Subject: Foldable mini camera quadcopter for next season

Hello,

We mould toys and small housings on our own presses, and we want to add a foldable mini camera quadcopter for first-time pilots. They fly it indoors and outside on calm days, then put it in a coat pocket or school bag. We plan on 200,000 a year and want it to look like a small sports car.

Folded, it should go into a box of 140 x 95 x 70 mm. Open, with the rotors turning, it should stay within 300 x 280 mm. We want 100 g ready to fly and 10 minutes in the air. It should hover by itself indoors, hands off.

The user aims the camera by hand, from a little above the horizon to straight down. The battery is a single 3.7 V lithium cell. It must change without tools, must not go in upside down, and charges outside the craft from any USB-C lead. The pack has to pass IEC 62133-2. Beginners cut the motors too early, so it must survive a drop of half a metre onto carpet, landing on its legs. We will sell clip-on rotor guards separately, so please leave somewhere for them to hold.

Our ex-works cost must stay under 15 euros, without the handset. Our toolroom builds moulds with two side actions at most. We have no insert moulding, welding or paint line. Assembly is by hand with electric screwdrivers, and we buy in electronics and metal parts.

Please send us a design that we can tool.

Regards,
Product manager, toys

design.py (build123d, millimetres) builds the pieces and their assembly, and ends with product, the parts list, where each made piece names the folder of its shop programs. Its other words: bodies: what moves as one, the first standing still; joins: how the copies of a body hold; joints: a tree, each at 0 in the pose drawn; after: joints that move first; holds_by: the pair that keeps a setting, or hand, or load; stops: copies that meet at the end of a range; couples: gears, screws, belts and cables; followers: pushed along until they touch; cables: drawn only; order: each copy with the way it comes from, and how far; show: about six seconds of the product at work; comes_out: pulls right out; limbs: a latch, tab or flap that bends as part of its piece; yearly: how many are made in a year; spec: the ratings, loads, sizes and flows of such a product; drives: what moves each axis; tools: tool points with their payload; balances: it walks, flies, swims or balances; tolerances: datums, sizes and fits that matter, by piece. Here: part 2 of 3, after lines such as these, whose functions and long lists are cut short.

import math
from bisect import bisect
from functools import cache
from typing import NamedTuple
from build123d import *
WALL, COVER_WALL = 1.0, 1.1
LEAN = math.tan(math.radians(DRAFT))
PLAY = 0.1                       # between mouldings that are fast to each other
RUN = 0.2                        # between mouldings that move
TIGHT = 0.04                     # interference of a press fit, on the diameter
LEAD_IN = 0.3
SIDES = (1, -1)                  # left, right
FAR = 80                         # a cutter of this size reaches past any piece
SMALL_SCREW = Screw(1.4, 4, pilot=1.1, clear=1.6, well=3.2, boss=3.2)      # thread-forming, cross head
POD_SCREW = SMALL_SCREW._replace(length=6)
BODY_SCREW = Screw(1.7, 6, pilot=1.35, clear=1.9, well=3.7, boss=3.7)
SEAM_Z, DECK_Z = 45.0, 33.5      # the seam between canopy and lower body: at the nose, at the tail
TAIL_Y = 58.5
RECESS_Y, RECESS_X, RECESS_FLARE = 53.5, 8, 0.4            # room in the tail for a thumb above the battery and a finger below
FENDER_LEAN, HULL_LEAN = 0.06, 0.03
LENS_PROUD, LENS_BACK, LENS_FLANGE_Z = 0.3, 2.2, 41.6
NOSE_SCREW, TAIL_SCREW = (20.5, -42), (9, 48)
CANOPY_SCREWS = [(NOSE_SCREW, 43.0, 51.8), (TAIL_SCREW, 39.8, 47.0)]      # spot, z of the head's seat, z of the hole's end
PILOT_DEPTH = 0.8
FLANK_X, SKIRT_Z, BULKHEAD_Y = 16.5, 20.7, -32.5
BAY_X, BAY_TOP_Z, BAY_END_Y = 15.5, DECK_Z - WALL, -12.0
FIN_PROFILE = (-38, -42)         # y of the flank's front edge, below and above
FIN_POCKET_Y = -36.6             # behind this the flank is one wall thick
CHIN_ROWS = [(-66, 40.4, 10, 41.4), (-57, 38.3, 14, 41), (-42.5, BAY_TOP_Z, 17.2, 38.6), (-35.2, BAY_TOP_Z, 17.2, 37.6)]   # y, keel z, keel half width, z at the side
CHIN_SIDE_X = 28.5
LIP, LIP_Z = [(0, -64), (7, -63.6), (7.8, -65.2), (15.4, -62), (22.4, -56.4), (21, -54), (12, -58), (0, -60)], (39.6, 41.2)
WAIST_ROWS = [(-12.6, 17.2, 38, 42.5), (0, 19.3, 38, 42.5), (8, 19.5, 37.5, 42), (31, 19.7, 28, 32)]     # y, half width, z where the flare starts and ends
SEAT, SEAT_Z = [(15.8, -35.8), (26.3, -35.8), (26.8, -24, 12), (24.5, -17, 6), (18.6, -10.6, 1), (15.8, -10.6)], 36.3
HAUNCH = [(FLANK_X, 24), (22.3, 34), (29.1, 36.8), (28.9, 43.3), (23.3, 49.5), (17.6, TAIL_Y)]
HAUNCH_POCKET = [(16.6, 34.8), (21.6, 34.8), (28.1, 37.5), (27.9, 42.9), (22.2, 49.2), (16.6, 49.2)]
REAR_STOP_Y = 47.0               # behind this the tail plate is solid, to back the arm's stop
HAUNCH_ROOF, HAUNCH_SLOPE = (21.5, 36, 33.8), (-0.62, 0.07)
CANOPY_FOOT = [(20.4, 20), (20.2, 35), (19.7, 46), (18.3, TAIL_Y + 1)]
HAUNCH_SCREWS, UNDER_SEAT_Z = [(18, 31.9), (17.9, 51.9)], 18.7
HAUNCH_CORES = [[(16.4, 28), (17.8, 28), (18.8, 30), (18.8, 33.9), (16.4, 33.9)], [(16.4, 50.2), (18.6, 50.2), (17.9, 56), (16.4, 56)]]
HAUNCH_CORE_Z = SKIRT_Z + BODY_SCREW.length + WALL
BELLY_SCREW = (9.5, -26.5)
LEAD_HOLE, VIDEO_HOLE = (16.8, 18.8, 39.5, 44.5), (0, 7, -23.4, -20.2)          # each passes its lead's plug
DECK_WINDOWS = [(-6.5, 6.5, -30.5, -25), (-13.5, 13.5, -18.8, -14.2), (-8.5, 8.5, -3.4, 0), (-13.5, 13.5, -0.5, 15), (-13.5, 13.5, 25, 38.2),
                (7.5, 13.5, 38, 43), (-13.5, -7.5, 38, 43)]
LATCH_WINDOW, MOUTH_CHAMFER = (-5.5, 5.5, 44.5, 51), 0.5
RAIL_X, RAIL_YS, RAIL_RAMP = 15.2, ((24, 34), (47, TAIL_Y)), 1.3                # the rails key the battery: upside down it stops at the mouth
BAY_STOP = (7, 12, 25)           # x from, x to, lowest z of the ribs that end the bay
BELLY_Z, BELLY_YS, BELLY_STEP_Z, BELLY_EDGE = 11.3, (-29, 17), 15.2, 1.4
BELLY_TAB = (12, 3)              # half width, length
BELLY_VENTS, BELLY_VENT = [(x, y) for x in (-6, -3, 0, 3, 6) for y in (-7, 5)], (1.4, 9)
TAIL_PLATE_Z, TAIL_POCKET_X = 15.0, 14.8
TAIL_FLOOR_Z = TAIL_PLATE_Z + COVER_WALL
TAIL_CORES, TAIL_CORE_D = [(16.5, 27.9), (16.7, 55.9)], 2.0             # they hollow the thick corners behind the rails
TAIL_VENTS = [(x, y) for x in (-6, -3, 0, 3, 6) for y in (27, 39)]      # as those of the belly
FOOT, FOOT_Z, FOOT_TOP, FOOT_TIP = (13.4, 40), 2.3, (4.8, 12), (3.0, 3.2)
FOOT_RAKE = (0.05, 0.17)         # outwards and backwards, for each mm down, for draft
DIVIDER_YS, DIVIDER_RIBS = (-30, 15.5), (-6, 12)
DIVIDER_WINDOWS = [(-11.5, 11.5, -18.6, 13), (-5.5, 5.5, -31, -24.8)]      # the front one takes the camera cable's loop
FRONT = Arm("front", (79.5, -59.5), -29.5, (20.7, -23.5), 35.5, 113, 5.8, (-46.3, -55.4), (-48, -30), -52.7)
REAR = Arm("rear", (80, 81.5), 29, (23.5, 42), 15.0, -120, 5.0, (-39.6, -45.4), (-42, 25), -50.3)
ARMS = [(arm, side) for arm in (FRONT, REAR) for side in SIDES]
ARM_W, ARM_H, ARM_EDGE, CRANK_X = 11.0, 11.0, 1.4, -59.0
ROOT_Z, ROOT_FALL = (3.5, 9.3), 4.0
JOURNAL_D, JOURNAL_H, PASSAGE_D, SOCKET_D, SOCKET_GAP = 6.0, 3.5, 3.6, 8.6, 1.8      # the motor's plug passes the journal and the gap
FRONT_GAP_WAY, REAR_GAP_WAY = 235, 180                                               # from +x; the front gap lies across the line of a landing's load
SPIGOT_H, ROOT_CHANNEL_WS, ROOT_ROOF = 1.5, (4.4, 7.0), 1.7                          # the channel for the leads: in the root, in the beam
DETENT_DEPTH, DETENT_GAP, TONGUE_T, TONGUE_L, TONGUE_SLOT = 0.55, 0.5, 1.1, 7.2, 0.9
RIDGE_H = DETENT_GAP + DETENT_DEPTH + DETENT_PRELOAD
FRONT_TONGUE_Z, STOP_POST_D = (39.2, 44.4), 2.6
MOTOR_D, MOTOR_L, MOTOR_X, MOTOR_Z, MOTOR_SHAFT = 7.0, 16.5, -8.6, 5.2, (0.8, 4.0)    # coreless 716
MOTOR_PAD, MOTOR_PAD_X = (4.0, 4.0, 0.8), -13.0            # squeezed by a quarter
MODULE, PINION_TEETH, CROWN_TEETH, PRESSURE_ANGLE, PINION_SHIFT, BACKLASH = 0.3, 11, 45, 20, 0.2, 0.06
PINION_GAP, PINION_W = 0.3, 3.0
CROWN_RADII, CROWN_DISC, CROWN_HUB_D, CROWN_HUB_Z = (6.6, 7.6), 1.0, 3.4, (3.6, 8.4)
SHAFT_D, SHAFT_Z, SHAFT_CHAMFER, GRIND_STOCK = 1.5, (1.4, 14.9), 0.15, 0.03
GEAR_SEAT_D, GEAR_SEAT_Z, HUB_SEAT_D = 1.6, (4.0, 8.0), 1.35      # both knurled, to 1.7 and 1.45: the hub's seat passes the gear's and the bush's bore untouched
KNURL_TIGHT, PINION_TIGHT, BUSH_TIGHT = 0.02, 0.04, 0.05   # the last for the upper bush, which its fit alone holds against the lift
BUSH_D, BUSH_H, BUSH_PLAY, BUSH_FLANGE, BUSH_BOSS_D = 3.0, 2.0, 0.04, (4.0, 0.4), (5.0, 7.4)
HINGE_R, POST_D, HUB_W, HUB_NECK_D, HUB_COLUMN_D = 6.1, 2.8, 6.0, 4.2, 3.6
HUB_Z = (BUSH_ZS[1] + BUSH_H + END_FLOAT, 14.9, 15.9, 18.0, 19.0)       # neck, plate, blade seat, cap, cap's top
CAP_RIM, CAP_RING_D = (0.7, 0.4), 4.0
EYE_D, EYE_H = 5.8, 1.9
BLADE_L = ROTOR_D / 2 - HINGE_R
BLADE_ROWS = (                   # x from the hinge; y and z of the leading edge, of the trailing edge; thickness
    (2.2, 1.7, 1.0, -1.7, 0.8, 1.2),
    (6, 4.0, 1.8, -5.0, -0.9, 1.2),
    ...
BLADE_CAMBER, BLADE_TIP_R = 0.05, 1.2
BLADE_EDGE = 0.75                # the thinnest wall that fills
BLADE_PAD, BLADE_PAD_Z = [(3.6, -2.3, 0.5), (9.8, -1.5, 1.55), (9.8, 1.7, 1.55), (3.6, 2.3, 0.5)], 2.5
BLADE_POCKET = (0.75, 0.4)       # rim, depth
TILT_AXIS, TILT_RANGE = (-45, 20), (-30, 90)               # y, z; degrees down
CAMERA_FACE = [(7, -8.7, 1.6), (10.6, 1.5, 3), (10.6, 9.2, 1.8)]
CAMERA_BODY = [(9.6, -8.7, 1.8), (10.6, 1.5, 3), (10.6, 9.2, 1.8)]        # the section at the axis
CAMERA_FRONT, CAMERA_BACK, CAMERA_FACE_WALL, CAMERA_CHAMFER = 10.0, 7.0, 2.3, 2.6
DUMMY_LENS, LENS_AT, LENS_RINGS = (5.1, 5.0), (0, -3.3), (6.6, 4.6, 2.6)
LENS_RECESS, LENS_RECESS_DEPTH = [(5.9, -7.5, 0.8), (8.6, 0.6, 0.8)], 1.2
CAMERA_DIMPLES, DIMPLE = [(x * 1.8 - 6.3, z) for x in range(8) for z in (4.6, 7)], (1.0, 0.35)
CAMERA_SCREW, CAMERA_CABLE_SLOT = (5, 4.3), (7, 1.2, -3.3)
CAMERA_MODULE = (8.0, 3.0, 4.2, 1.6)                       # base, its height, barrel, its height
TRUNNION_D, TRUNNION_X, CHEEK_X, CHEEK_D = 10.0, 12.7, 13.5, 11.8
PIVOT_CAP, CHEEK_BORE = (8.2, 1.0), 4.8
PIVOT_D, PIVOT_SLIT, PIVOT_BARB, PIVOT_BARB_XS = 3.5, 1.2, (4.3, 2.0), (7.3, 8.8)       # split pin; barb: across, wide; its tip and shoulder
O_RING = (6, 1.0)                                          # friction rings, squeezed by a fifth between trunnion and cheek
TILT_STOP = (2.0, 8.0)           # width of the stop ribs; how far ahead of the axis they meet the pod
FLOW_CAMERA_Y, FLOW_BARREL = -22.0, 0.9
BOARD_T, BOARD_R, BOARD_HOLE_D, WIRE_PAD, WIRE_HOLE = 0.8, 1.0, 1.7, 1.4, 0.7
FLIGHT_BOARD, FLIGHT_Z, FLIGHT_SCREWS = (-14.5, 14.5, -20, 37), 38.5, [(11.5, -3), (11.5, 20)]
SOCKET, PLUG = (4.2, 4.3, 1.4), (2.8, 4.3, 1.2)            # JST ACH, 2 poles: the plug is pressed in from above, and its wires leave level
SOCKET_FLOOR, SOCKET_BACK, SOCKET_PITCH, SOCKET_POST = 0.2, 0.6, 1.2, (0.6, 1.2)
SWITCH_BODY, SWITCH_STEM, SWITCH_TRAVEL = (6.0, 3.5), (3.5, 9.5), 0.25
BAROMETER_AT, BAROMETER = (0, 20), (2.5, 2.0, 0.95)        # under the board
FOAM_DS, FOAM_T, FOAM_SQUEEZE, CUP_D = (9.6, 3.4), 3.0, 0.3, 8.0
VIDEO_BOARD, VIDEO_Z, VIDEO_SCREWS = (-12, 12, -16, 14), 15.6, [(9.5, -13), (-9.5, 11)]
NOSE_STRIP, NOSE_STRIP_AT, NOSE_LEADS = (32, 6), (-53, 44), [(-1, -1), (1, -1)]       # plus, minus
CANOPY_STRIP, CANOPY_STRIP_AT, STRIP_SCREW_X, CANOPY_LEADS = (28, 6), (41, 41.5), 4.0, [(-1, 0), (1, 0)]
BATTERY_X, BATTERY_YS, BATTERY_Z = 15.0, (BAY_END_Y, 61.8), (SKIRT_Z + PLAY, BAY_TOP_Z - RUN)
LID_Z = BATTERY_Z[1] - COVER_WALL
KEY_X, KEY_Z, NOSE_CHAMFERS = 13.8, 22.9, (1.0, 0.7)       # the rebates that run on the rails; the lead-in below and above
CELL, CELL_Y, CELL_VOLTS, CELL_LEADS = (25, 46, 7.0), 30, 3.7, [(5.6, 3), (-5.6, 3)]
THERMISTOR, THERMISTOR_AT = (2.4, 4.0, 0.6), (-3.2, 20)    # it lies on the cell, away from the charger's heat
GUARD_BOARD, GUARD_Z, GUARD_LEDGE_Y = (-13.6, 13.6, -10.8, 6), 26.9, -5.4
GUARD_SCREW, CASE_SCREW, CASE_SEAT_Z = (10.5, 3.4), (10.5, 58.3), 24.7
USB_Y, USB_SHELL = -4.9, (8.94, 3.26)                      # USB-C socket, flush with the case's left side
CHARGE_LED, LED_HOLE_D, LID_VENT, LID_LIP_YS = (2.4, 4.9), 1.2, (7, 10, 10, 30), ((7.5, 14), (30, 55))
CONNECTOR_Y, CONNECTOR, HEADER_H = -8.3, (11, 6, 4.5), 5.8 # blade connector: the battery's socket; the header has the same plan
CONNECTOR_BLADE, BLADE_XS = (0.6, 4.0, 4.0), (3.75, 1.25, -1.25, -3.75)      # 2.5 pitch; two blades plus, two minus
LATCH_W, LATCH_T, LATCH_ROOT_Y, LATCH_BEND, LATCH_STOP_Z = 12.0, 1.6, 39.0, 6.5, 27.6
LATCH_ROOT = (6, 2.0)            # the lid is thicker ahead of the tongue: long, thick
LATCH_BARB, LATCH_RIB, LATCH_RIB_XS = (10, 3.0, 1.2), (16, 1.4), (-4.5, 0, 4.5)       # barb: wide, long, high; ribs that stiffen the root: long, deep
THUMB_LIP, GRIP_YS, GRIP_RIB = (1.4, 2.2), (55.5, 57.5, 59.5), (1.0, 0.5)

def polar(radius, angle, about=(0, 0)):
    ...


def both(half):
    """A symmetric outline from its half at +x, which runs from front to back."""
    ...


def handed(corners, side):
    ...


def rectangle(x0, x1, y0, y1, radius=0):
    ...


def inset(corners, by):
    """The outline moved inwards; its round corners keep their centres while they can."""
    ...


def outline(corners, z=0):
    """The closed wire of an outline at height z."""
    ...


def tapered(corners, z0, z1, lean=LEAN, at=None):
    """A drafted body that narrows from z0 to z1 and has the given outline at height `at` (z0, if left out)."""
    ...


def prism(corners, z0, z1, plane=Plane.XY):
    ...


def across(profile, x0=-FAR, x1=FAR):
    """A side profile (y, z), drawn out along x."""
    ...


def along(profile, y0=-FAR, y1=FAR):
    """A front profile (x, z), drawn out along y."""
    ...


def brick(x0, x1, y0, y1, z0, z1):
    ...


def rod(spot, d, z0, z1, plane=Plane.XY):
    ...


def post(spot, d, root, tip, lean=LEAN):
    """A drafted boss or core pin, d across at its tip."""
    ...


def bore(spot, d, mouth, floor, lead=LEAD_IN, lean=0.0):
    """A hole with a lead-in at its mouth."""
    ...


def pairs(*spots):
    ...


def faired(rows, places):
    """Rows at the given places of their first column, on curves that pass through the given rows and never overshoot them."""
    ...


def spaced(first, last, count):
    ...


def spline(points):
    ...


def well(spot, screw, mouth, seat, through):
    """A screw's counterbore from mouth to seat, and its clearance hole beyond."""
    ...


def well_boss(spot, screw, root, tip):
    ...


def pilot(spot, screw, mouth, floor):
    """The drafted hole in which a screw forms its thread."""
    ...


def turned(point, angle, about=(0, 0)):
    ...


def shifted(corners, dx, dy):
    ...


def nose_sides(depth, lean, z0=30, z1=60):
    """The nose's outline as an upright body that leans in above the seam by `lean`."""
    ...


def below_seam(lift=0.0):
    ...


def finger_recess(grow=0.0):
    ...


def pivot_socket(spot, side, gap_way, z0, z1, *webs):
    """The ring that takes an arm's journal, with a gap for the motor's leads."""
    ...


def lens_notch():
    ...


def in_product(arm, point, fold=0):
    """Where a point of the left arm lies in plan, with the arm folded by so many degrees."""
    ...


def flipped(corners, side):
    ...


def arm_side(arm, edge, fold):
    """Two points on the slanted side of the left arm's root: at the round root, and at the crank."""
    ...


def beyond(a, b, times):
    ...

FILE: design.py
def rear_slot():
    """What the left rear arm sweeps in the haunch; the two slanted faces are its stops."""
    folded, opened = arm_side(REAR, -1, REAR.fold), arm_side(REAR, 1, 0)
    return [beyond(*folded, 0.2), beyond(*folded, 2), (40, 30), (40, 62), beyond(*opened, 1.5), beyond(*opened, 0.2), REAR.pivot]


def front_slot():
    """What the left front arm sweeps between fender and chin; the slanted face stops it when open."""
    a, b = (in_product(FRONT, (x, -ARM_W / 2)) for x in (CRANK_X, CRANK_X + 10))
    wall_y = CHIN_ROWS[-1][0] - RUN
    corner = beyond(a, b, (wall_y - a[1]) / (b[1] - a[1]))
    return [(BAY_X - 0.6, wall_y), corner, b, (b[0], STOP_POST[1]), (BAY_X - 0.6, STOP_POST[1])]


STOP_POST = in_product(FRONT, (CRANK_X + 1.5, (ARM_W + STOP_POST_D) / 2), FRONT.fold)


def tongue_box(arm, side):
    """x from, x to, y of root, y of tip."""
    face = arm.pivot[0] - arm.root_r - DETENT_GAP
    return side * (face - TONGUE_T), side * face, arm.pivot[1] - TONGUE_L, arm.pivot[1] + 1.4


def tongue(arm, side, z0, z1):
    """The detent: a springy wall, drawn relaxed, whose ridge bears on one flank of a notch in the arm's root and so presses the arm on its stop."""
    back, face, root, tip = tongue_box(arm, 1)
    y, crest = arm.pivot[1], face + RIDGE_H
    plan = [(back, root - 1), (face, root - 1), (face, y - RIDGE_H), (crest, y, 0.25), (face, y + RIDGE_H), (face, tip), (back, tip)]
    lead_in = along(handed([(crest, z1 - 2 * LEAD_IN), (crest, z1 + LEAD_IN), (crest - 3 * LEAD_IN, z1 + LEAD_IN)], side))
    return tapered(handed(plan, side), z0, z1, 0.6 * LEAN, at=max(z0, arm.z + ROOT_Z[0])) - lead_in


def tongue_window(arm, side):
    back, face, root, tip = tongue_box(arm, 1)
    return rectangle(side * (back - TONGUE_SLOT), side * (BAY_X - RUN if arm is FRONT else face + TONGUE_SLOT + 0.6), root, tip + TONGUE_SLOT)


def pivot_seat(arm, side, floor):
    """The thrust ring and the spigot on which an arm's root turns."""
    spot, z, r = (side * arm.pivot[0], arm.pivot[1]), arm.z + ROOT_Z[0] - PLAY / 2, arm.root_r - WALL - RUN + PLAY / 2
    top = z + SPIGOT_H
    section = [(r - WALL - LEAN * (top - floor), floor), (arm.root_r - 0.3, floor), (arm.root_r - 0.3, z), (r, z), (r, top - LEAD_IN), (r - LEAD_IN, top), (r - WALL, top)]
    return Solid.revolve(Plane.XZ * Face(outline(section)), 360, Axis.Z).translate((*spot, 0))


def over_haunch(side, depth=0.0):
    """All that lies above the sloping roof of a rear pivot."""
    x, y, z = HAUNCH_ROOF
    roof = Plane((side * x, y, z - depth), z_dir=(-side * HAUNCH_SLOPE[0], -HAUNCH_SLOPE[1], 1))
    return prism(rectangle(-40, 40, -40, 40), 0, 30, roof)


def chin(depth=0.0):
    """The underside of the nose."""
    rows = [(y, z + 1.1 * depth, x - 0.3 * depth, edge + 1.1 * depth) for y, z, x, edge in CHIN_ROWS]
    keel = Solid.make_loft([Plane.XZ * outline(both([(x, z), (CHIN_SIDE_X, edge), (CHIN_SIDE_X, SEAM_Z + 3)]), -y) for y, z, x, edge in rows], ruled=True)
    if depth:
        keel &= tapered(rectangle(-FAR, FAR, -FAR, CHIN_ROWS[-1][0] - RUN - 1.2 * depth), 50, 30, at=SEAM_Z)
    return keel & nose_sides(depth, -HULL_LEAN)


def waist(depth=0.0):
    """The flare from the flanks out to the canopy's rim."""
    sections = [Plane.XZ * outline(both([(FLANK_X - 0.3 - depth, z0 + depth / 2), (x - depth, z1 + depth / 2), (x - depth + HULL_LEAN * (48 - z1), 48)]), -y) for y, x, z0, z1 in WAIST_ROWS]
    return Solid.make_loft(sections, ruled=True)


def upper_room(depth=WALL):
    """The room above the deck, which takes the flight board."""
    with BuildPart() as room:
        add(tapered(rectangle(depth - FLANK_X, FLANK_X - depth, FIN_PROFILE[1] + 2, FAR), 48, BAY_TOP_Z + depth, at=SKIRT_Z + 6))
        add([chin(depth), waist(depth) & brick(-FAR, FAR, -FAR, FAR, BAY_TOP_Z + depth, FAR)])
    return room.part


def tilt_stop(angle, face):
    """y, z of the spot where the camera's top or bottom face meets its stop rib."""
    y, z = turned((-TILT_STOP[1], face), angle)
    return TILT_AXIS[0] + y, TILT_AXIS[1] + z


def mouth_chamfer(y, z, way, half_width):
    """The lead-in on a rear edge of the battery bay; way is 1 above the battery, -1 below."""
    return across([(y - MOUTH_CHAMFER - PLAY, z - way * PLAY), (y + 1, z - way * PLAY), (y + 1, z + way * (MOUTH_CHAMFER + 1))], -half_width, half_width)


def connector_plan(gap=0.0):
    return inset(shifted(rectangle(*centred(CONNECTOR)), 0, CONNECTOR_Y), -gap)


def board_bosses():
    """Spot and height of each boss on the deck."""
    return [(p, FLIGHT_Z) for p in pairs(*FLIGHT_SCREWS)] + [(p, CANOPY_STRIP_AT[1]) for p in pairs((STRIP_SCREW_X, CANOPY_STRIP_AT[0]))]


@cache
def make_lower_body():
    slot_z, front_z = REAR.z + ROOT_Z[1] + PLAY, FRONT.z + ROOT_Z[0] - RUN
    with BuildPart() as haunches:
        add(tapered(both(HAUNCH), 38, SKIRT_Z, at=SKIRT_Z))
        add([over_haunch(side) & brick(side * BAY_X, side * FAR, -FAR, FAR, 0, FAR) for side in SIDES], mode=Mode.SUBTRACT)
        add(prism(both(CANOPY_FOOT), DECK_Z, FAR), mode=Mode.SUBTRACT)
    with BuildPart() as body:
        add(tapered(rectangle(-FLANK_X, FLANK_X, FIN_PROFILE[1], HAUNCH[0][1] + 5), 48, SKIRT_Z, at=SKIRT_Z))
        add(across([(-FAR, 0), (FIN_PROFILE[0], 0), (FIN_PROFILE[0], SKIRT_Z), (FIN_PROFILE[1], BAY_TOP_Z), (-FAR, BAY_TOP_Z)]), mode=Mode.SUBTRACT)
        add([chin(), waist(), prism(both(LIP), *LIP_Z)])
        add([prism(handed(SEAT, side), SEAT_Z, front_z) for side in SIDES])
        add(below_seam(), mode=Mode.INTERSECT)
        add(haunches.part)
        add(upper_room(), mode=Mode.SUBTRACT)
        # from below: battery bay, camera recess, pockets of the rear pivots
        add(tapered(rectangle(-BAY_X, BAY_X, BULKHEAD_Y + WALL, FAR), SKIRT_Z - 1, BAY_TOP_Z, at=SKIRT_Z), mode=Mode.SUBTRACT)
        add([tapered(rectangle(-x, x, y, BULKHEAD_Y), SKIRT_Z - 1, BAY_TOP_Z, at=SKIRT_Z) for x, y in ((CHEEK_X, -FAR), (BAY_X, FIN_POCKET_Y))], mode=Mode.SUBTRACT)
        for side in SIDES:
            spot = (side * REAR.pivot[0], REAR.pivot[1])
            add(tapered(handed(HAUNCH_POCKET, side), SKIRT_Z - 1, BAY_TOP_Z, at=SKIRT_Z) - over_haunch(side, 1.3 * WALL), mode=Mode.SUBTRACT)
            web = tapered(rectangle(spot[0], spot[0] + side * SOCKET_D, spot[1] - 2.6, spot[1] + SOCKET_D), BAY_TOP_Z + 0.5, slot_z, at=slot_z) & prism(inset(both(HAUNCH), WALL / 3), 0, FAR)
            add(pivot_socket(spot, side, REAR_GAP_WAY, slot_z, BAY_TOP_Z + 0.5, web) - over_haunch(side, WALL / 2))
            add(tapered(handed(rear_slot(), side), SKIRT_Z - 1, slot_z, at=REAR.z + ROOT_Z[0]), mode=Mode.SUBTRACT)
            add(brick(side * LEAD_HOLE[0], side * LEAD_HOLE[1], *LEAD_HOLE[2:], BAY_TOP_Z - 1, DECK_Z + 1), mode=Mode.SUBTRACT)
            # front pivot: slot, seat, stop and detent
            add(tapered(handed(front_slot(), side), 48, front_z, at=FRONT.z + ROOT_Z[0]), mode=Mode.SUBTRACT)
            add(prism(handed(inset(SEAT, WALL), side), SEAT_Z + WALL, front_z + 1) & brick(-FAR, FAR, -FAR, STOP_POST[1] - STOP_POST_D, 0, FAR), mode=Mode.SUBTRACT)
            add(pivot_seat(FRONT, side, SEAT_Z + WALL / 2) & brick(side * (BAY_X + RUN), side * FAR, -FAR, FAR, 0, FAR))
            add(post((side * STOP_POST[0], STOP_POST[1]), STOP_POST_D - 2 * LEAN * (SEAM_Z - FRONT.z - ROOT_Z[0]), SEAT_Z + WALL, SEAM_Z))
            back, face, root, tip = tongue_box(FRONT, side)
            add(prism(tongue_window(FRONT, side), BAY_TOP_Z - 1, DECK_Z + 1), mode=Mode.SUBTRACT)
            add(tapered(rectangle(back - side * TONGUE_SLOT, side * (BAY_X + 0.6), root - 2.6, root), DECK_Z - WALL / 2, FRONT_TONGUE_Z[1], at=FRONT_TONGUE_Z[0]))
            add(tongue(FRONT, side, *FRONT_TONGUE_Z))
            add(tapered(rectangle(side * BAY_STOP[0], side * BAY_STOP[1], BAY_END_Y - 1.1 * WALL, BAY_END_Y), BAY_TOP_Z + WALL / 2, BAY_STOP[2], 0.6 * LEAN, at=BATTERY_Z[1]))
        # screw wells for the canopy, with pilots for its bosses
        for spot, seat, _ in CANOPY_SCREWS:
            for p in pairs(spot):
                boss = well_boss(p, BODY_SCREW, BAY_TOP_Z + WALL / 2, seat + WALL + PILOT_DEPTH)
                add(boss & chin(WALL / 2) if spot is NOSE_SCREW else boss)
                add([*well(p, BODY_SCREW, BAY_TOP_Z - 1, seat, seat + 2 * WALL), bore(p, BODY_SCREW.boss + 2 * PLAY, seat + WALL + PILOT_DEPTH, seat + WALL, 0.2)], mode=Mode.SUBTRACT)
        # bosses for boards, belly and tail plate
        add([post(p, SMALL_SCREW.boss, DECK_Z - WALL / 2, z) for p, z in board_bosses()])
        add([pilot(p, SMALL_SCREW, z, z - SMALL_SCREW.length - 0.5) for p, z in board_bosses()], mode=Mode.SUBTRACT)
        add([post(p, BODY_SCREW.boss, BAY_TOP_Z + WALL / 2, SKIRT_Z) for p in pairs(BELLY_SCREW)])
        add([pilot(p, BODY_SCREW, SKIRT_Z, SKIRT_Z + BODY_SCREW.length) for p in pairs(BELLY_SCREW, *HAUNCH_SCREWS)], mode=Mode.SUBTRACT)
        add([tapered(handed(plan, side), DECK_Z + 0.1, HAUNCH_CORE_Z) for plan in HAUNCH_CORES for side in SIDES], mode=Mode.SUBTRACT)
        add([post(p, BODY_SCREW.boss - 2 * WALL, DECK_Z + 0.1, HAUNCH_CORE_Z) for p in pairs(BELLY_SCREW)], mode=Mode.SUBTRACT)
        add([brick(*window, BAY_TOP_Z - 0.1, DECK_Z + 1) for window in (LATCH_WINDOW, VIDEO_HOLE, *DECK_WINDOWS)], mode=Mode.SUBTRACT)
        # the window that locates the battery header, the bay's mouth, and the cup that closes the barometer's foam ring
        add([prism(plan, BAY_TOP_Z - 0.1, DECK_Z + 1) for plan in (connector_plan(PLAY), finger_recess())], mode=Mode.SUBTRACT)
        add([mouth_chamfer(TAIL_Y + RUN, BAY_TOP_Z, 1, BATTERY_X + RUN), mouth_chamfer(RECESS_Y, BAY_TOP_Z, 1, RECESS_X - 2)], mode=Mode.SUBTRACT)
        rim_z = FLIGHT_Z - FOAM_T * (1 - FOAM_SQUEEZE)
        add(post(BAROMETER_AT, CUP_D, DECK_Z - WALL / 2, rim_z) - post(BAROMETER_AT, CUP_D - 2.2 * WALL, rim_z + 1, DECK_Z))
        # nose: notch and back ribs of the lens, slotted posts of the light strip, the camera's upper stop
        add(lens_notch(), mode=Mode.SUBTRACT)
        y, z = NOSE_STRIP_AT
        for side in SIDES:
            rib = tapered(rectangle(side * 9, side * 10, -FAR, y - 4), 36, SEAM_Z, at=SEAM_Z)
            add((rib & nose_sides(LENS_BACK + PLAY, LEAN)) & chin(WALL / 2))
            x = side * NOSE_STRIP[0] / 2
            add(tapered(rectangle(x - side * 1.2, x + side * 1.2, y - BOARD_T - 1.1, y + 1.1), 36, z + 1, at=z + 1) & chin(WALL / 2))
        add(tapered(rectangle(-NOSE_STRIP[0] / 2 - PLAY, NOSE_STRIP[0] / 2 + PLAY, y - BOARD_T - PLAY / 2, y + PLAY / 2), z + 2, z - NOSE_STRIP[1] / 2, 0.6 * LEAN, at=z - NOSE_STRIP[1] / 2), mode=Mode.SUBTRACT)
        y, z = tilt_stop(TILT_RANGE[0], CAMERA_FACE[-1][1] - LEAN * TILT_STOP[1])
        add(tapered(rectangle(-TILT_STOP[0] / 2, TILT_STOP[0] / 2, y, y + 1.2), z + 2.9, z, at=z))
    return body.part


def belly_form(depth=0.0):
    y0, y1 = BELLY_YS
    z, edge = BELLY_Z + depth, BELLY_EDGE - 0.4 * depth
    x = FLANK_X - depth - LEAN * (SKIRT_Z - z)
    section = both([(x - edge, z), (x, z + edge), (FLANK_X - depth + LEAN * depth, SKIRT_Z + depth)])
    profile = [(y0 + depth / 2, z - 1), (y1 - depth - RUN, z - 1), (y1 - depth, SKIRT_Z + 2), (BULKHEAD_Y + depth - RUN, SKIRT_Z + 2), (BULKHEAD_Y + depth, BELLY_STEP_Z + depth / 2), (y0 + depth / 2, z + depth / 2)]
    return along(section) & across(profile)


def cheek(side):
    y, z = TILT_AXIS
    with BuildPart() as plate:
        with BuildSketch(Plane.YZ):
            with Locations(TILT_AXIS):
                Circle(CHEEK_D / 2)
            Polygon((y, z - CHEEK_D / 2 + RUN), (BULKHEAD_Y + WALL, BELLY_STEP_Z), (BULKHEAD_Y + WALL, SKIRT_Z), (y, SKIRT_Z), align=None)
        extrude(amount=side * FAR)
        slim = LEAN * CHEEK_D
        add(along(handed([(CHEEK_X + slim, z - CHEEK_D), (FLANK_X - slim, z - CHEEK_D), (FLANK_X, z), (FLANK_X - slim, z + CHEEK_D), (CHEEK_X + slim, z + CHEEK_D), (CHEEK_X, z)], side)), mode=Mode.INTERSECT)
    return plate.part


DIVIDER_Z = SKIRT_Z - WALL


@cache
def make_belly_cover():
    floor, tab_z = BELLY_Z + WALL, TAIL_FLOOR_Z
    with BuildPart() as belly:
        add([belly_form(), *(cheek(side) for side in SIDES)])
        add(belly_form(WALL), mode=Mode.SUBTRACT)
        add(rod(TILT_AXIS, CHEEK_BORE, -FAR, FAR, Plane.YZ), mode=Mode.SUBTRACT)
        # the tab that the tail plate holds, and the slot for the camera's cable
        add(tapered(rectangle(RUN - BAY_X, BAY_X - RUN, BELLY_YS[1] - 2, FAR), SKIRT_Z + 1, tab_z + WALL), mode=Mode.SUBTRACT)
        add(brick(-BELLY_TAB[0], BELLY_TAB[0], BELLY_YS[1] - 0.6, BELLY_YS[1] + BELLY_TAB[1], tab_z, tab_z + WALL))
        add(tapered(rectangle(-CAMERA_CABLE_SLOT[0] / 2, CAMERA_CABLE_SLOT[0] / 2, BULKHEAD_Y - 1, BULKHEAD_Y + 2), SKIRT_Z + 1, VIDEO_Z + 1), mode=Mode.SUBTRACT)
        # the camera's lower stop
        y, z = tilt_stop(TILT_RANGE[1], CAMERA_FACE[0][1] + LEAN * TILT_STOP[1])
        add(across([(y, BELLY_Z), (BELLY_YS[0] + 0.4, BELLY_Z), (BULKHEAD_Y + 0.4, BELLY_STEP_Z + RUN), (y, z)], -TILT_STOP[0] / 2, TILT_STOP[0] / 2))
        # bosses, ribs under the divider, the flow camera's seat, vents
        add([well_boss(p, BODY_SCREW, floor - WALL / 2, DIVIDER_Z) for p in pairs(BELLY_SCREW)])
        add([cut for p in pairs(BELLY_SCREW) for cut in well(p, BODY_SCREW, BELLY_Z - 1, UNDER_SEAT_Z, FAR)], mode=Mode.SUBTRACT)
        add([post(p, SMALL_SCREW.boss, floor - WALL / 2, VIDEO_Z) for p in pairs(*VIDEO_SCREWS)])
        add([pilot(p, SMALL_SCREW, VIDEO_Z, floor - 0.4) for p in VIDEO_SCREWS], mode=Mode.SUBTRACT)
        for side in SIDES:
            add([tapered(rectangle(side * (BAY_X - 2.2), side * (BAY_X + 0.3), y - WALL / 2, y + WALL / 2), floor - WALL / 2, DIVIDER_Z, at=DIVIDER_Z) & belly_form(WALL / 2) for y in DIVIDER_RIBS])
        with BuildSketch(Plane.XY.offset(floor)):
            with Locations((0, FLOW_CAMERA_Y)):
                Rectangle(*[CAMERA_MODULE[0] + 2 * (PLAY + WALL)] * 2)
                Rectangle(*[CAMERA_MODULE[0] + 2 * PLAY] * 2, mode=Mode.SUBTRACT)
        extrude(amount=1.5)
        with BuildSketch(Plane.XY.offset(BELLY_Z)):
            with Locations((0, FLOW_CAMERA_Y)):
                Circle(CAMERA_MODULE[2] / 2 + RUN)
            with Locations(BELLY_VENTS):
                Rectangle(*BELLY_VENT)
        extrude(amount=WALL, mode=Mode.SUBTRACT)
    return belly.part

def foot_body(side, size_top, size_tip, z0, z1):
    x, y = side * FOOT[0], FOOT[1]
    sections = [outline(shifted(rectangle(x - w / 2, x + w / 2, y - l / 2, y + l / 2, 0.35 * w), side * FOOT_RAKE[0] * (z1 - z), FOOT_RAKE[1] * (z1 - z)), z) for (w, l), z in ((size_tip, z0), (size_top, z1))]
    return Solid.make_loft(sections, ruled=True)


def foot_core(side, grow=0.0):
    return foot_body(side, [v - 2.4 * WALL + grow for v in FOOT_TOP], (1 + grow, 1.6 + grow), FOOT_Z + 2.5 - grow, TAIL_FLOOR_Z + 0.1)


def rail(side, front, back):
    top, root = KEY_Z - RUN, TAIL_PLATE_Z + WALL / 2
    ramped = [(front + RUN, root), (back - RUN, root), (back - RUN, top - RAIL_RAMP), (back - RUN - 2 * RAIL_RAMP, top), (front + 2 * RUN, top)]
    return tapered(rectangle(side * (KEY_X + RUN), side * RAIL_X, front, back - 2 * RUN), root, top, at=top) & across(ramped)


@cache
def make_tail_plate():
    floor, front = TAIL_FLOOR_Z, BELLY_YS[1] + PLAY
    with BuildPart() as plate:
        add(tapered(both([(FLANK_X, front), *HAUNCH]), SKIRT_Z, TAIL_PLATE_Z))
        recess, behind_wall = (tapered(finger_recess(grow), TAIL_PLATE_Z - 1, SKIRT_Z + 2, at=SKIRT_Z) for grow in (0, 1.2 * WALL))
        add([recess, tapered(rectangle(-TAIL_POCKET_X, TAIL_POCKET_X, 0, TAIL_Y - 1.3 * WALL), SKIRT_Z + 1, floor, at=SKIRT_Z) - behind_wall], mode=Mode.SUBTRACT)
        add([mouth_chamfer(TAIL_Y, SKIRT_Z, -1, KEY_X + RUN), mouth_chamfer(RECESS_Y, SKIRT_Z, -1, RECESS_X - 2)], mode=Mode.SUBTRACT)
        add([rail(side, *ends) for side in SIDES for ends in RAIL_YS])
        add([post(p, TAIL_CORE_D, SKIRT_Z, floor) for p in pairs(*TAIL_CORES)], mode=Mode.SUBTRACT)
        for side in SIDES:
            add(foot_body(side, FOOT_TOP, FOOT_TIP, FOOT_Z, TAIL_PLATE_Z))
            add(foot_core(side), mode=Mode.SUBTRACT)
            add(tapered(handed(HAUNCH_POCKET, side), SKIRT_Z + 1, floor, at=SKIRT_Z) & tapered(rectangle(-FAR, FAR, 0, REAR_STOP_Y), FAR, 0, at=SKIRT_Z), mode=Mode.SUBTRACT)
            add(prism(handed(inset(rear_slot(), -PLAY), side), REAR.z + ROOT_Z[0] - RUN, FAR), mode=Mode.SUBTRACT)
            add(pivot_seat(REAR, side, floor - WALL / 2))
            add(tapered(tongue_window(REAR, side), SKIRT_Z + 1, TAIL_PLATE_Z - 1, 0.6 * LEAN, at=TAIL_PLATE_Z), mode=Mode.SUBTRACT)
            add(tongue(REAR, side, TAIL_PLATE_Z, SKIRT_Z - RUN))
        add([cut for p in pairs(*HAUNCH_SCREWS) for cut in well(p, BODY_SCREW, TAIL_PLATE_Z - 1, UNDER_SEAT_Z, FAR)], mode=Mode.SUBTRACT)
        add([rod(p, BODY_SCREW.well + 1, 0, floor + 0.1) for p in pairs(TAIL_SCREW)], mode=Mode.SUBTRACT)       # for the driver
        with BuildSketch(Plane.XY.offset(TAIL_PLATE_Z)):
            with Locations(TAIL_VENTS):
                Rectangle(*BELLY_VENT)
        extrude(amount=COVER_WALL, mode=Mode.SUBTRACT)
    return plate.part


def make_bay_divider():
    with BuildPart() as divider:
        with BuildSketch(Plane.XY.offset(DIVIDER_Z)):
            add(Face(outline(rectangle(RUN - BAY_X, BAY_X - RUN, *DIVIDER_YS, 1.5))))
            add([Face(outline(rectangle(*window, 1))) for window in (*DIVIDER_WINDOWS, VIDEO_HOLE)], mode=Mode.SUBTRACT)
            with Locations(pairs(BELLY_SCREW)):
                Circle(BODY_SCREW.clear / 2, mode=Mode.SUBTRACT)
        extrude(amount=WALL)
    return divider.part


# ---------------------------------------------------------------- gears, shaft and rotor
def make_pinion():
    """Involute teeth; the axis is z."""
    pitch, alpha = MODULE * PINION_TEETH / 2, math.radians(PRESSURE_ANGLE)
    base, root, tip = pitch * math.cos(alpha), pitch - MODULE * (1.15 - PINION_SHIFT), pitch + MODULE * (0.9 + PINION_SHIFT)
    involute = lambda a: math.tan(a) - a
    half = (MODULE * (math.pi / 2 + 2 * PINION_SHIFT * math.tan(alpha)) - BACKLASH) / (2 * pitch) + involute(alpha)
    flank = [(root, half), *((r, half - involute(math.acos(base / r))) for r in spaced(base + 0.001, tip, 5))]
    with BuildPart() as pinion:
        with BuildSketch():
            with BuildLine():
                for k in range(PINION_TEETH):
                    middle = 360 * k / PINION_TEETH
                    up, down = ([polar(r, middle + way * math.degrees(a)) for r, a in flank] for way in (-1, 1))
                    for points in (up, down):
                        Line(*points[:2])
                        Spline(*points[1:])
                    Line(up[-1], down[-1])
                    Line(down[0], polar(root, middle + 360 / PINION_TEETH - math.degrees(half)))
            make_face()
        extrude(amount=PINION_W)
        add(bore((0, 0), MOTOR_SHAFT[0] - PINION_TIGHT, 0, PINION_W + 1, 0.1), mode=Mode.SUBTRACT)
    return pinion.part


CROWN_PITCH_Z = MOTOR_Z + MODULE * (PINION_TEETH / 2 + PINION_SHIFT)
CROWN_ROOT_Z = CROWN_PITCH_Z + 1.15 * MODULE


def make_crown_gear():
    """A face gear: its teeth point down, and their flanks lean more the further out they lie."""
    pitch, tip_z = MODULE * CROWN_TEETH / 2, CROWN_PITCH_Z - 0.85 * MODULE

    def section(r):
        slope = math.tan(math.acos(pitch * math.cos(math.radians(PRESSURE_ANGLE)) / r))
        tip = 0.15 - 0.07 * (r - CROWN_RADII[0])
        root = min(tip + slope * (CROWN_ROOT_Z - tip_z), math.pi * r / CROWN_TEETH - 0.11)
        return Plane.YZ * outline([(-tip, tip_z), (tip, tip_z), (root, CROWN_ROOT_Z), (-root, CROWN_ROOT_Z)], r)

    tooth = Solid.make_loft([section(r) for r in CROWN_RADII], ruled=True)
    with BuildPart() as gear:
        with BuildSketch(Plane.XY.offset(CROWN_ROOT_Z)):
            Circle(CROWN_RADII[1] + PLAY)
        extrude(amount=CROWN_DISC)
        add([post((0, 0), CROWN_HUB_D, CROWN_ROOT_Z + CROWN_DISC / 2, z) for z in CROWN_HUB_Z])
        with PolarLocations(0, CROWN_TEETH):
            add(tooth)
        add(bore((0, 0), GEAR_SEAT_D - KNURL_TIGHT, CROWN_HUB_Z[0], FAR), mode=Mode.SUBTRACT)
    return gear.part


def make_motor_pad():
    with BuildPart() as pad:
        Box(*MOTOR_PAD, align=(Align.CENTER, Align.CENTER, Align.MIN))
    return pad.part


def shaft_section(journal_d=SHAFT_D):
    """Radius and height of the shaft's corners: lower journal, gear seat, upper journal, hub seat."""
    (foot, top), (low, high), c = SHAFT_Z, GEAR_SEAT_Z, SHAFT_CHAMFER
    journal, gear, hub = journal_d / 2, GEAR_SEAT_D / 2, HUB_SEAT_D / 2
    return [(0, foot), (journal - c, foot), (journal, foot + c), (journal, low - c), (gear, low), (gear, high), (journal, high + c),
            (journal, HUB_Z[0] - 2 * c), (hub, HUB_Z[0]), (hub, top - c), (hub - c, top), (0, top)]


def make_rotor_shaft():
    with BuildPart() as shaft:
        with BuildSketch(Plane.XZ):
            Polygon(*shaft_section(), align=None)
        revolve(axis=Axis.Z)
    return shaft.part


def make_rotor_hub():
    neck, plate, seat, cap, top = HUB_Z
    with BuildPart() as hub:
        with BuildSketch(Plane.XY.offset(plate)):
            SlotCenterToCenter(2 * HINGE_R, HUB_W)
        extrude(amount=seat - plate)
        add([post((0, 0), HUB_NECK_D, seat, neck), rod((0, 0), HUB_COLUMN_D, plate, cap)])
        with BuildSketch(Plane.XY.offset(seat)):
            with Locations(pairs((HINGE_R, 0))):
                Circle(POST_D / 2)
        extrude(amount=top - seat - PLAY)
        chamfer(hub.edges().group_by(Axis.Z)[-1], LEAD_IN)
        add([bore((0, 0), HUB_SEAT_D - KNURL_TIGHT, neck, SHAFT_Z[1] + RUN, SHAFT_CHAMFER), pilot((0, 0), SMALL_SCREW, cap, neck)], mode=Mode.SUBTRACT)
    return hub.part


def make_rotor_cap():
    rim, height = CAP_RIM
    with BuildPart() as cap:
        with BuildSketch(Plane.XY.offset(HUB_Z[3])):
            SlotCenterToCenter(2 * HINGE_R, HUB_W)
        extrude(amount=HUB_Z[4] - HUB_Z[3])
        with BuildSketch(Plane.XY.offset(HUB_Z[4])):
            SlotCenterToCenter(2 * HINGE_R, HUB_W)
            SlotCenterToCenter(2 * HINGE_R, HUB_W - 2 * rim, mode=Mode.SUBTRACT)
            Rectangle(2 * HINGE_R, rim)
            with Locations((0, 0), *pairs((HINGE_R, 0))):
                Circle(CAP_RING_D / 2)
            with Locations((0, 0), *pairs((HINGE_R, 0))):
                Rectangle(rim, HUB_W - rim)
        extrude(amount=height)
        add([rod((0, 0), SMALL_SCREW.clear, 0, FAR), *(rod(p, POST_D + PLAY, 0, FAR) for p in pairs((HINGE_R, 0)))], mode=Mode.SUBTRACT)
    return cap.part


def blade_sections(hand):
    """Stations along the blade: x, and points (y, z, thickness) of the mean line from the leading to the trailing edge."""
    stations = []
    for x, y0, z0, y1, z1, thick in faired(BLADE_ROWS, spaced(BLADE_ROWS[0][0], BLADE_L, 17)):
        line = [(hand * (y0 + (y1 - y0) * t), z0 + (z1 - z0) * t + 4 * BLADE_CAMBER * (y0 - y1) * t * (1 - t), BLADE_EDGE + (thick - BLADE_EDGE) * math.sin(math.pi * t ** 0.75)) for t in spaced(0, 1, 7)]
        stations.append((x, line))
    return stations


def blade(hand):
    """hand 1 turns anticlockwise seen from above, -1 clockwise."""
    wires = []
    for x, line in blade_sections(hand):
        top, bottom = ([Vector(x, y, z + way * t / 2) for y, z, t in line] for way in (1, -1))
        wires.append(Wire([spline(top), Edge.make_line(top[-1], bottom[-1]), spline(bottom[::-1]), Edge.make_line(bottom[0], top[0])]))
    _, lead, _, trail, _, _ = BLADE_ROWS[-1]
    tip = [(0, -12), (BLADE_L - 9, -12), (BLADE_L - 0.1, trail + 1.4, BLADE_TIP_R), (BLADE_L - 0.1, lead - 0.8, BLADE_TIP_R), (BLADE_L - 9, 12), (0, 12)]
    with BuildPart() as part:
        add(Solid.make_loft(wires))
        add(prism(flipped(tip, hand), -5, 5), mode=Mode.INTERSECT)
        with BuildSketch():
            Circle(EYE_D / 2)
            Rectangle(BLADE_PAD[0][0] + 1, 2 * BLADE_PAD[3][1] + 0.6, align=(Align.MIN, Align.CENTER))
        extrude(amount=EYE_H)
        add(prism(flipped(BLADE_PAD, hand), 0.5, BLADE_PAD_Z))
        add(prism(flipped(inset(BLADE_PAD, BLADE_POCKET[0]), hand), BLADE_PAD_Z - BLADE_POCKET[1], FAR), mode=Mode.SUBTRACT)
        add(bore((0, 0), POST_D + RUN, 0, FAR, 0.2), mode=Mode.SUBTRACT)
    return part.part


def make_blade_a():
    return blade(-1)


def make_blade_b():
    return blade(1)


# ---------------------------------------------------------------- camera pod: z looks forward, y is up
def camera_form(way, depth=0.0):
    """The front (1) or back (-1) half as one solid. With a depth: the room inside it."""
    body, face = (inset(both(half), 1.2 * depth) for half in (CAMERA_BODY, CAMERA_FACE))
    if way < 0:
        length, low, high, cut = CAMERA_BACK - depth, CAMERA_FACE[0][1] + depth, CAMERA_FACE[-1][1] - depth, CAMERA_CHAMFER - 0.6 * depth
        profile = [(low - 5, cut + 5 - length), (low + cut + 1, -length - 1), (high - cut - 1, -length - 1), (high + 5, cut + 5 - length), (high + 5, 5), (low - 5, 5)]
        return tapered(body, depth, -length, at=0) & across(profile)
    form = Solid.make_loft([outline(inset(section, LEAN * z), z) for section, z in ((body, -depth), (face, CAMERA_FRONT))], ruled=True)
    if depth:
        return form & brick(-FAR, FAR, -FAR, FAR, -FAR, CAMERA_FRONT - CAMERA_FACE_WALL * depth)
    return form.chamfer(0.5, None, form.edges().group_by(Axis.Z)[-1])


def trunnions(way):
    """One half of both trunnions, each with a collar that centres its friction ring."""
    barrel = rod((0, 0), TRUNNION_D, -TRUNNION_X, TRUNNION_X, Plane.YZ) & tapered(rectangle(-TRUNNION_X, TRUNNION_X, -FAR, FAR), 0, way * TRUNNION_D, 0.6 * LEAN)
    collar = rod((0, 0), O_RING[0], LEAD_IN - CHEEK_X, CHEEK_X - LEAD_IN, Plane.YZ) & brick(-FAR, FAR, -FAR, FAR, 0, way * FAR)
    return barrel + collar


def dimples():
    top = CAMERA_FACE[-1][1]
    return [rod(p, DIMPLE[0], -FAR, DIMPLE[1] + LEAN * p[1] - top, Plane.XZ) for p in CAMERA_DIMPLES]


def make_camera_front():
    inner, recess = CAMERA_FRONT - CAMERA_FACE_WALL, CAMERA_FRONT - LENS_RECESS_DEPTH
    outer_ring, inner_ring, pupil = LENS_RINGS
    with BuildPart() as front:
        add([camera_form(1), trunnions(1)])
        add([camera_form(1, WALL), rod((0, 0), PIVOT_D + PLAY, -FAR, FAR, Plane.YZ), *dimples()], mode=Mode.SUBTRACT)
        with BuildSketch(Plane.XY.offset(CAMERA_FRONT)):
            add(Face(outline(both(LENS_RECESS))))
            with Locations(pairs(DUMMY_LENS)):
                Circle(outer_ring / 2)
        extrude(amount=-LENS_RECESS_DEPTH, mode=Mode.SUBTRACT)
        with BuildSketch(Plane.XY.offset(recess)):
            with Locations(pairs(DUMMY_LENS)):
                Circle(inner_ring / 2)
                Circle(pupil / 2, mode=Mode.SUBTRACT)
            with Locations(LENS_AT):
                Circle(outer_ring / 2)
        extrude(amount=0.8)
        add(rod(LENS_AT, CAMERA_MODULE[2] + 2 * PLAY, 0, FAR), mode=Mode.SUBTRACT)
        add([post(p, SMALL_SCREW.boss, inner + 0.5, -PILOT_DEPTH) for p in pairs(CAMERA_SCREW)])
        add([pilot(p, SMALL_SCREW, -PILOT_DEPTH, SMALL_SCREW.length) for p in pairs(CAMERA_SCREW)], mode=Mode.SUBTRACT)
    return front.part


CAMERA_SEAT = -PILOT_DEPTH - WALL


def make_camera_back():
    width, height, y = CAMERA_CABLE_SLOT
    with BuildPart() as back:
        add([camera_form(-1), trunnions(-1)])
        add([camera_form(-1, WALL), rod((0, 0), PIVOT_D + PLAY, -FAR, FAR, Plane.YZ)], mode=Mode.SUBTRACT)
        add([well_boss(p, SMALL_SCREW, -CAMERA_BACK, 0) & camera_form(-1, WALL / 2) for p in pairs(CAMERA_SCREW)])
        for p in pairs(CAMERA_SCREW):
            add([*well(p, SMALL_SCREW, -CAMERA_BACK - 1, CAMERA_SEAT, 1), bore(p, SMALL_SCREW.boss + 2 * PLAY, 0, -PILOT_DEPTH, 0.15)], mode=Mode.SUBTRACT)
        add(prism(rectangle(-width / 2, width / 2, y - height / 2, y + height / 2, 0.4), -FAR, 0), mode=Mode.SUBTRACT)
    return back.part


def make_pivot_cap():
    """A split pin that turns in the cheek and snaps behind the camera's wall. z is the distance from the product's middle plane."""
    (head_d, head_h), (barb_d, barb_w), (tip, shoulder) = PIVOT_CAP, PIVOT_BARB, PIVOT_BARB_XS
    seat, r, journal = FLANK_X + PLAY, PIVOT_D / 2, (CHEEK_BORE - RUN) / 2
    with BuildPart() as cap:
        with BuildSketch(Plane.XZ):
            add(Face(outline([(0, tip), (r - PLAY, tip), (barb_d / 2, shoulder - LEAD_IN), (barb_d / 2, shoulder), (0, shoulder)])))
        revolve(axis=Axis.Z)
        add(brick(-FAR, FAR, -barb_w / 2, barb_w / 2, 0, FAR), mode=Mode.INTERSECT)
        with BuildSketch(Plane.XZ):
            add(Face(outline([(0, shoulder), (r - RUN, shoulder), (r, shoulder + RUN), (r, CHEEK_X), (journal, CHEEK_X + LEAD_IN),
                              (journal, seat), (head_d / 2, seat), (head_d / 2, seat + head_h, 0.6), (0, seat + head_h)])))
        revolve(axis=Axis.Z)
        add(along(rectangle(-PIVOT_SLIT / 2, PIVOT_SLIT / 2, 0, FLANK_X - 0.5, 0.5)), mode=Mode.SUBTRACT)
    return cap.part


# ---------------------------------------------------------------- battery module
def battery_plan(depth=0.0):
    return inset(rectangle(-BATTERY_X, BATTERY_X, *BATTERY_YS, 2), depth)


GUARD_TOP = GUARD_Z + BOARD_T


def battery_form(depth=0.0):
    """The case as one solid, with its rebates and its nose's lead-in. With a depth: the room inside it."""
    (front, _), floor, x, z = BATTERY_YS, BATTERY_Z[0], KEY_X - depth, KEY_Z + depth
    rebates = [along(handed([(x - LEAN * z, 0), (FAR, 0), (FAR, z), (x, z)], side)) for side in SIDES]
    reach = NOSE_CHAMFERS[0] + RUN + math.sqrt(2) * depth
    lead_in = across([(front - 1, floor - 1), (front + reach + 1, floor - 1), (front - 1, floor + reach + 1)])
    return tapered(battery_plan(depth), LID_Z + depth, floor + depth, at=LID_Z).cut(*rebates, lead_in)


def case_notches(grow=0.0):
    """Openings in the case's rim: for the blade socket, the USB socket, and the latch, whose travel the notch's floor ends."""
    front, back = BATTERY_YS
    socket, usb, latch = (w / 2 + grow for w in (CONNECTOR[0] + 2 * RUN, USB_SHELL[0] + 2 * RUN, LATCH_W + 2 * WALL))
    plans = [(rectangle(-socket, socket, -FAR, front + 2), GUARD_TOP - RUN), (rectangle(BATTERY_X - 2, FAR, USB_Y - usb, USB_Y + usb), GUARD_TOP - RUN),
             (rectangle(-latch, latch, back - 2, FAR), LATCH_STOP_Z)]
    return [tapered(plan, LID_Z + 1, z - grow, at=z) for plan, z in plans]


def grip_ribs(z, way, ys):
    width, height = GRIP_RIB
    return [across([(y - width / 2, z), (y + width / 2, z), (y + width / 4, z + way * height), (y - width / 4, z + way * height)], -LATCH_W / 2, LATCH_W / 2) for y in ys]


def make_battery_case():
    floor, screws = BATTERY_Z[0] + WALL, pairs(GUARD_SCREW, CASE_SCREW)
    with BuildPart() as case:
        add([battery_form(), *grip_ribs(BATTERY_Z[0], -1, GRIP_YS)])
        add([battery_form(WALL), *case_notches()], mode=Mode.SUBTRACT)
        # ledges and bosses under the protection board, bosses at the tail
        add([tapered(rectangle(side * (BATTERY_X - 4), side * FAR, GUARD_LEDGE_Y - WALL / 2, GUARD_LEDGE_Y + WALL / 2), floor - WALL / 2, GUARD_Z, at=GUARD_Z) & battery_form(WALL / 2) for side in SIDES])
        add([well_boss(p, POD_SCREW, floor - WALL / 2, GUARD_Z) for p in screws])
        add([cut for p in screws for cut in well(p, POD_SCREW, BATTERY_Z[0] - 1, CASE_SEAT_Z, LID_Z)], mode=Mode.SUBTRACT)
    return case.part


def make_battery_lid():
    (front, back), top, half = BATTERY_YS, BATTERY_Z[1], LATCH_W / 2
    (barb_w, barb_l, barb_h), catch, (lip_l, lip_h), (rib_l, rib_h) = LATCH_BARB, LATCH_WINDOW[3] - RUN, THUMB_LIP, LATCH_RIB
    inner = BATTERY_X - WALL - PLAY
    with BuildPart() as lid:
        with BuildSketch(Plane.XY.offset(LID_Z)):
            add(Face(outline(battery_plan())))
            add(Face(outline(rectangle(-CONNECTOR[0] / 2 - RUN, CONNECTOR[0] / 2 + RUN, -FAR, CONNECTOR_Y + CONNECTOR[1] / 2 + RUN))), mode=Mode.SUBTRACT)
            add([Face(outline(rectangle(side * half, side * (half + WALL), LATCH_ROOT_Y, FAR, 0.45))) for side in SIDES], mode=Mode.SUBTRACT)
            add([Face(outline(handed(rectangle(*LID_VENT), side))) for side in SIDES], mode=Mode.SUBTRACT)
            with Locations(CHARGE_LED):
                Circle(LED_HOLE_D / 2, mode=Mode.SUBTRACT)
        extrude(amount=COVER_WALL)
        add(across([(front - 1, top - NOSE_CHAMFERS[1] - 1), (front + NOSE_CHAMFERS[1] + 1, top + 1), (front - 1, top + 1)]), mode=Mode.SUBTRACT)
        # the latch: a thicker tongue on a ribbed root, its barb, and a ribbed thumb pad with a lip to pull on
        root_l, root_t = LATCH_ROOT
        add([brick(-half, half, LATCH_ROOT_Y, back, top - LATCH_T, LID_Z), brick(WALL - inner, inner - WALL, LATCH_ROOT_Y - root_l, LATCH_ROOT_Y, top - root_t, LID_Z)])
        rib = [(LATCH_ROOT_Y - rib_l, LID_Z), (LATCH_ROOT_Y - rib_l / 2, LID_Z - rib_h), (LATCH_ROOT_Y - rib_h, LID_Z - rib_h), (LATCH_ROOT_Y, top - root_t), (LATCH_ROOT_Y, LID_Z)]
        add([across(rib, x - WALL / 2, x + WALL / 2) for x in LATCH_RIB_XS])
        add(across([(catch - barb_l, top), (catch, top), (catch, top + barb_h), (catch - 0.6, top + barb_h)], -barb_w / 2, barb_w / 2))
        add([across([(back - lip_l, top), (back, top), (back - RUN, top + lip_h, 0.3), (back - lip_l + RUN, top + lip_h, 0.3)], -half, half), *grip_ribs(top, 1, GRIP_YS[:2])])
        # lips that locate the lid, and the bosses for its screws; the front pair clamps the protection board
        add([brick(side * (inner - WALL), side * inner, *ends, LID_Z - 1, LID_Z) for side in SIDES for ends in LID_LIP_YS])
        for spot, foot in ((GUARD_SCREW, GUARD_TOP), (CASE_SCREW, GUARD_Z)):
            add([post(p, POD_SCREW.boss, LID_Z, foot) for p in pairs(spot)])
            add([pilot(p, POD_SCREW, foot, CASE_SEAT_Z + POD_SCREW.length + 0.6) for p in pairs(spot)], mode=Mode.SUBTRACT)
    return lid.part


# ---------------------------------------------------------------- boards
def bare_board(box, thickness, holes=()):
    with BuildPart() as board:
        with BuildSketch():
            add(Face(outline(rectangle(*box, BOARD_R))))
            for spot in holes:
                with Locations(spot):
                    Circle(BOARD_HOLE_D / 2, mode=Mode.SUBTRACT)
        extrude(amount=thickness)
    return board.part


def centred(size):
    return -size[0] / 2, size[0] / 2, -size[1] / 2, size[1] / 2


def make_flight_board():
    return bare_board(FLIGHT_BOARD, BOARD_T, pairs(*FLIGHT_SCREWS))


def make_nose_light_board():
    return bare_board(centred(NOSE_STRIP), BOARD_T)


def make_canopy_light_board():
    return bare_board(centred(CANOPY_STRIP), BOARD_T, pairs((STRIP_SCREW_X, 0)))


def make_protection_board():
    return bare_board(GUARD_BOARD, BOARD_T, pairs(GUARD_SCREW))


def make_barometer_foam():
    """A ring of open-cell foam, stuck to the board round the barometer. With the deck's cup it keeps draught and light off the sensor, whose port stays free."""
    with BuildPart() as foam:
        Cylinder(FOAM_DS[0] / 2, FOAM_T, align=(Align.CENTER, Align.CENTER, Align.MIN))
        Hole(FOAM_DS[1] / 2)
    return foam.part


# ---------------------------------------------------------------- bought parts
UP = (Align.CENTER, Align.CENTER, Align.MIN)
DOWN = (Align.CENTER, Align.CENTER, Align.MAX)


def make_screw(screw):
    d, length = screw.d, screw.length
    with BuildPart() as part:
        with BuildSketch(Plane.XZ):
            Polygon((0, -length), (0.1 * d, -length), (d / 2, 0.8 * d - length), (d / 2, 0), (0.95 * d, 0), (0.95 * d, 0.48 * d), (0.66 * d, 0.83 * d), (0, 0.83 * d), align=None)
        revolve(axis=Axis.Z)
        with BuildSketch(Plane.XY.offset(0.83 * d)):
            Rectangle(d, d / 4)
            Rectangle(d / 4, d)
        extrude(amount=-0.45 * d, mode=Mode.SUBTRACT)
    return part.part


def make_motor_can():
    with BuildPart() as can:
        Cylinder(MOTOR_D / 2, MOTOR_L, align=DOWN)
        chamfer(can.edges().filter_by(GeomType.CIRCLE), 0.2)
        Cylinder(MOTOR_SHAFT[0] / 2 + 0.02, MOTOR_L - 3, align=DOWN, mode=Mode.SUBTRACT)
    return can.part


def make_motor_shaft():
    with BuildPart() as shaft:
        with Locations((0, 0, MOTOR_SHAFT[1])):
            Cylinder(MOTOR_SHAFT[0] / 2, MOTOR_SHAFT[1] + MOTOR_L - 3.05, align=DOWN)
    return shaft.part


def make_bush():
    with BuildPart() as bush:
        Cylinder(BUSH_D / 2, BUSH_H, align=UP)
        chamfer(bush.edges().sort_by(Axis.Z)[0], 0.1)
        with Locations((0, 0, BUSH_H)):
            Cylinder(BUSH_FLANGE[0] / 2, BUSH_FLANGE[1], align=DOWN)
        Hole((SHAFT_D + BUSH_PLAY) / 2)
    return bush.part


def make_o_ring():
    with BuildPart() as ring:
        Torus(sum(O_RING) / 2, O_RING[1] / 2)
    return ring.part


def make_camera_module(reach=CAMERA_MODULE[3]):
    """The lens looks along z from the base's front face."""
    base, height, barrel, _ = CAMERA_MODULE
    with BuildPart() as module:
        Box(base, base, height, align=DOWN)
        Cylinder(barrel / 2, reach, align=UP)
        with Locations((0, 0, reach)):
            Cone(0.7, 1.4, 0.4, align=DOWN, mode=Mode.SUBTRACT)
    return module.part


def make_video_module():
    """WiFi video board: encoder, radio and flash below; camera and power sockets above."""
    with BuildPart() as module:
        add(bare_board(VIDEO_BOARD, BOARD_T, VIDEO_SCREWS))
        for spot, size in (((0, 0), (8, 8, 1)), ((0, 9), (5, 5, 1)), ((-6.5, -7), (4, 5, 1.5))):
            with Locations(spot):
                Box(*size, align=DOWN)
        for spot, size in (((-3, -13.5), (10, 3.5, 1.2)), ((-3, -8.5), (10, 3.5, 1.2)), ((6, -7), (6, 4, 2.8))):
            with Locations((*spot, BOARD_T)):
                Box(*size, align=UP)
    return module.part


PLUG_Y = (SOCKET[1] - PLUG[1]) / 2 - SOCKET_BACK


def plug_plan(width, key_w):
    """The plug from above, with its key off the middle."""
    return [Face(outline(shifted(rectangle(*centred((width, PLUG[1]))), 0, PLUG_Y))), Face(outline(rectangle(0, key_w, 0, SOCKET[1] / 2 - SOCKET_BACK / 2)))]


def pole_spots(extra):
    return GridLocations(SOCKET_PITCH, 0, 2 + round(extra / SOCKET_PITCH), 1)


def make_socket(extra=0.0):
    with BuildPart() as socket:
        Box(SOCKET[0] + extra, *SOCKET[1:], align=UP)
        with BuildSketch(Plane.XY.offset(SOCKET[2])):
            add(plug_plan(PLUG[0] + extra, 0.7))
        extrude(amount=SOCKET_FLOOR - SOCKET[2], mode=Mode.SUBTRACT)
        with pole_spots(extra):
            Cylinder(SOCKET_POST[0] / 2, SOCKET_POST[1], align=UP)
    return socket.part


def make_plug(extra=0.0):
    """Its contacts grip the socket's posts."""
    with BuildPart() as plug:
        with BuildSketch():
            add(plug_plan(PLUG[0] + extra, 0.6))
        extrude(amount=PLUG[2])
        with pole_spots(extra):
            Cylinder((SOCKET_POST[0] - TIGHT) / 2, SOCKET_POST[1] - SOCKET_FLOOR, align=UP, mode=Mode.SUBTRACT)
    return plug.part


def make_battery_header():
    """A moulded base with four blades. The origin is on the board."""
    with BuildPart() as header:
        Box(*CONNECTOR[:2], HEADER_H, align=UP)
        with Locations([(x, 0, HEADER_H) for x in BLADE_XS]):
            Box(*CONNECTOR_BLADE, align=UP)
    return header.part


def make_battery_socket():
    """Each slot is open to the front and above, has a funnel, and pinches its blade between two leaves"""
    half, front, end = CONNECTOR_BLADE[0] / 2, -CONNECTOR[1] / 2, CONNECTOR_BLADE[1] / 2 + LEAD_IN
    with BuildPart() as socket:
        Box(*CONNECTOR, align=UP)
        with BuildSketch(Plane.XY.offset(CONNECTOR[2])):
            with Locations([(x, 0) for x in BLADE_XS]):
                Polygon(*both([(half + 0.6, front), (half, front + 1), (half, end)]), align=None)
        extrude(amount=-CONNECTOR_BLADE[2], mode=Mode.SUBTRACT)
    return socket.part


def make_barometer():
    with BuildPart() as sensor:
        Box(*BAROMETER, align=UP)
    return sensor.part


def make_switch_body():
    with BuildPart() as body:
        Box(SWITCH_BODY[0], *SWITCH_BODY, align=UP)
        with Locations((0, 0, SWITCH_BODY[1])):
            Hole(SWITCH_STEM[0] / 2 + 0.05, 1.5 + SWITCH_TRAVEL)
    return body.part


def make_switch_stem():
    with BuildPart() as stem:
        with Locations((0, 0, SWITCH_STEM[1])):
            Cylinder(SWITCH_STEM[0] / 2, SWITCH_STEM[1] - SWITCH_BODY[1] + 1.5, align=DOWN)
    return stem.part


def make_cell():
    with BuildPart() as cell:
        Box(*CELL, align=UP)
        fillet(cell.edges().filter_by(Axis.Y), 2)
    return cell.part


def make_thermistor():
    with BuildPart() as sensor:
        Box(*THERMISTOR, align=UP)
    return sensor.part


# ---------------------------------------------------------------- places
def arm_place(arm, side):
    return Location((side * arm.rotor[0], arm.rotor[1], arm.z), (0, 0, 90 + side * (arm.heading - 90)))


NAMES = [f"{arm.name} {'left' if side > 0 else 'right'}" for arm, side in ARMS]
ARM_AT = [arm_place(arm, side) for arm, side in ARMS]
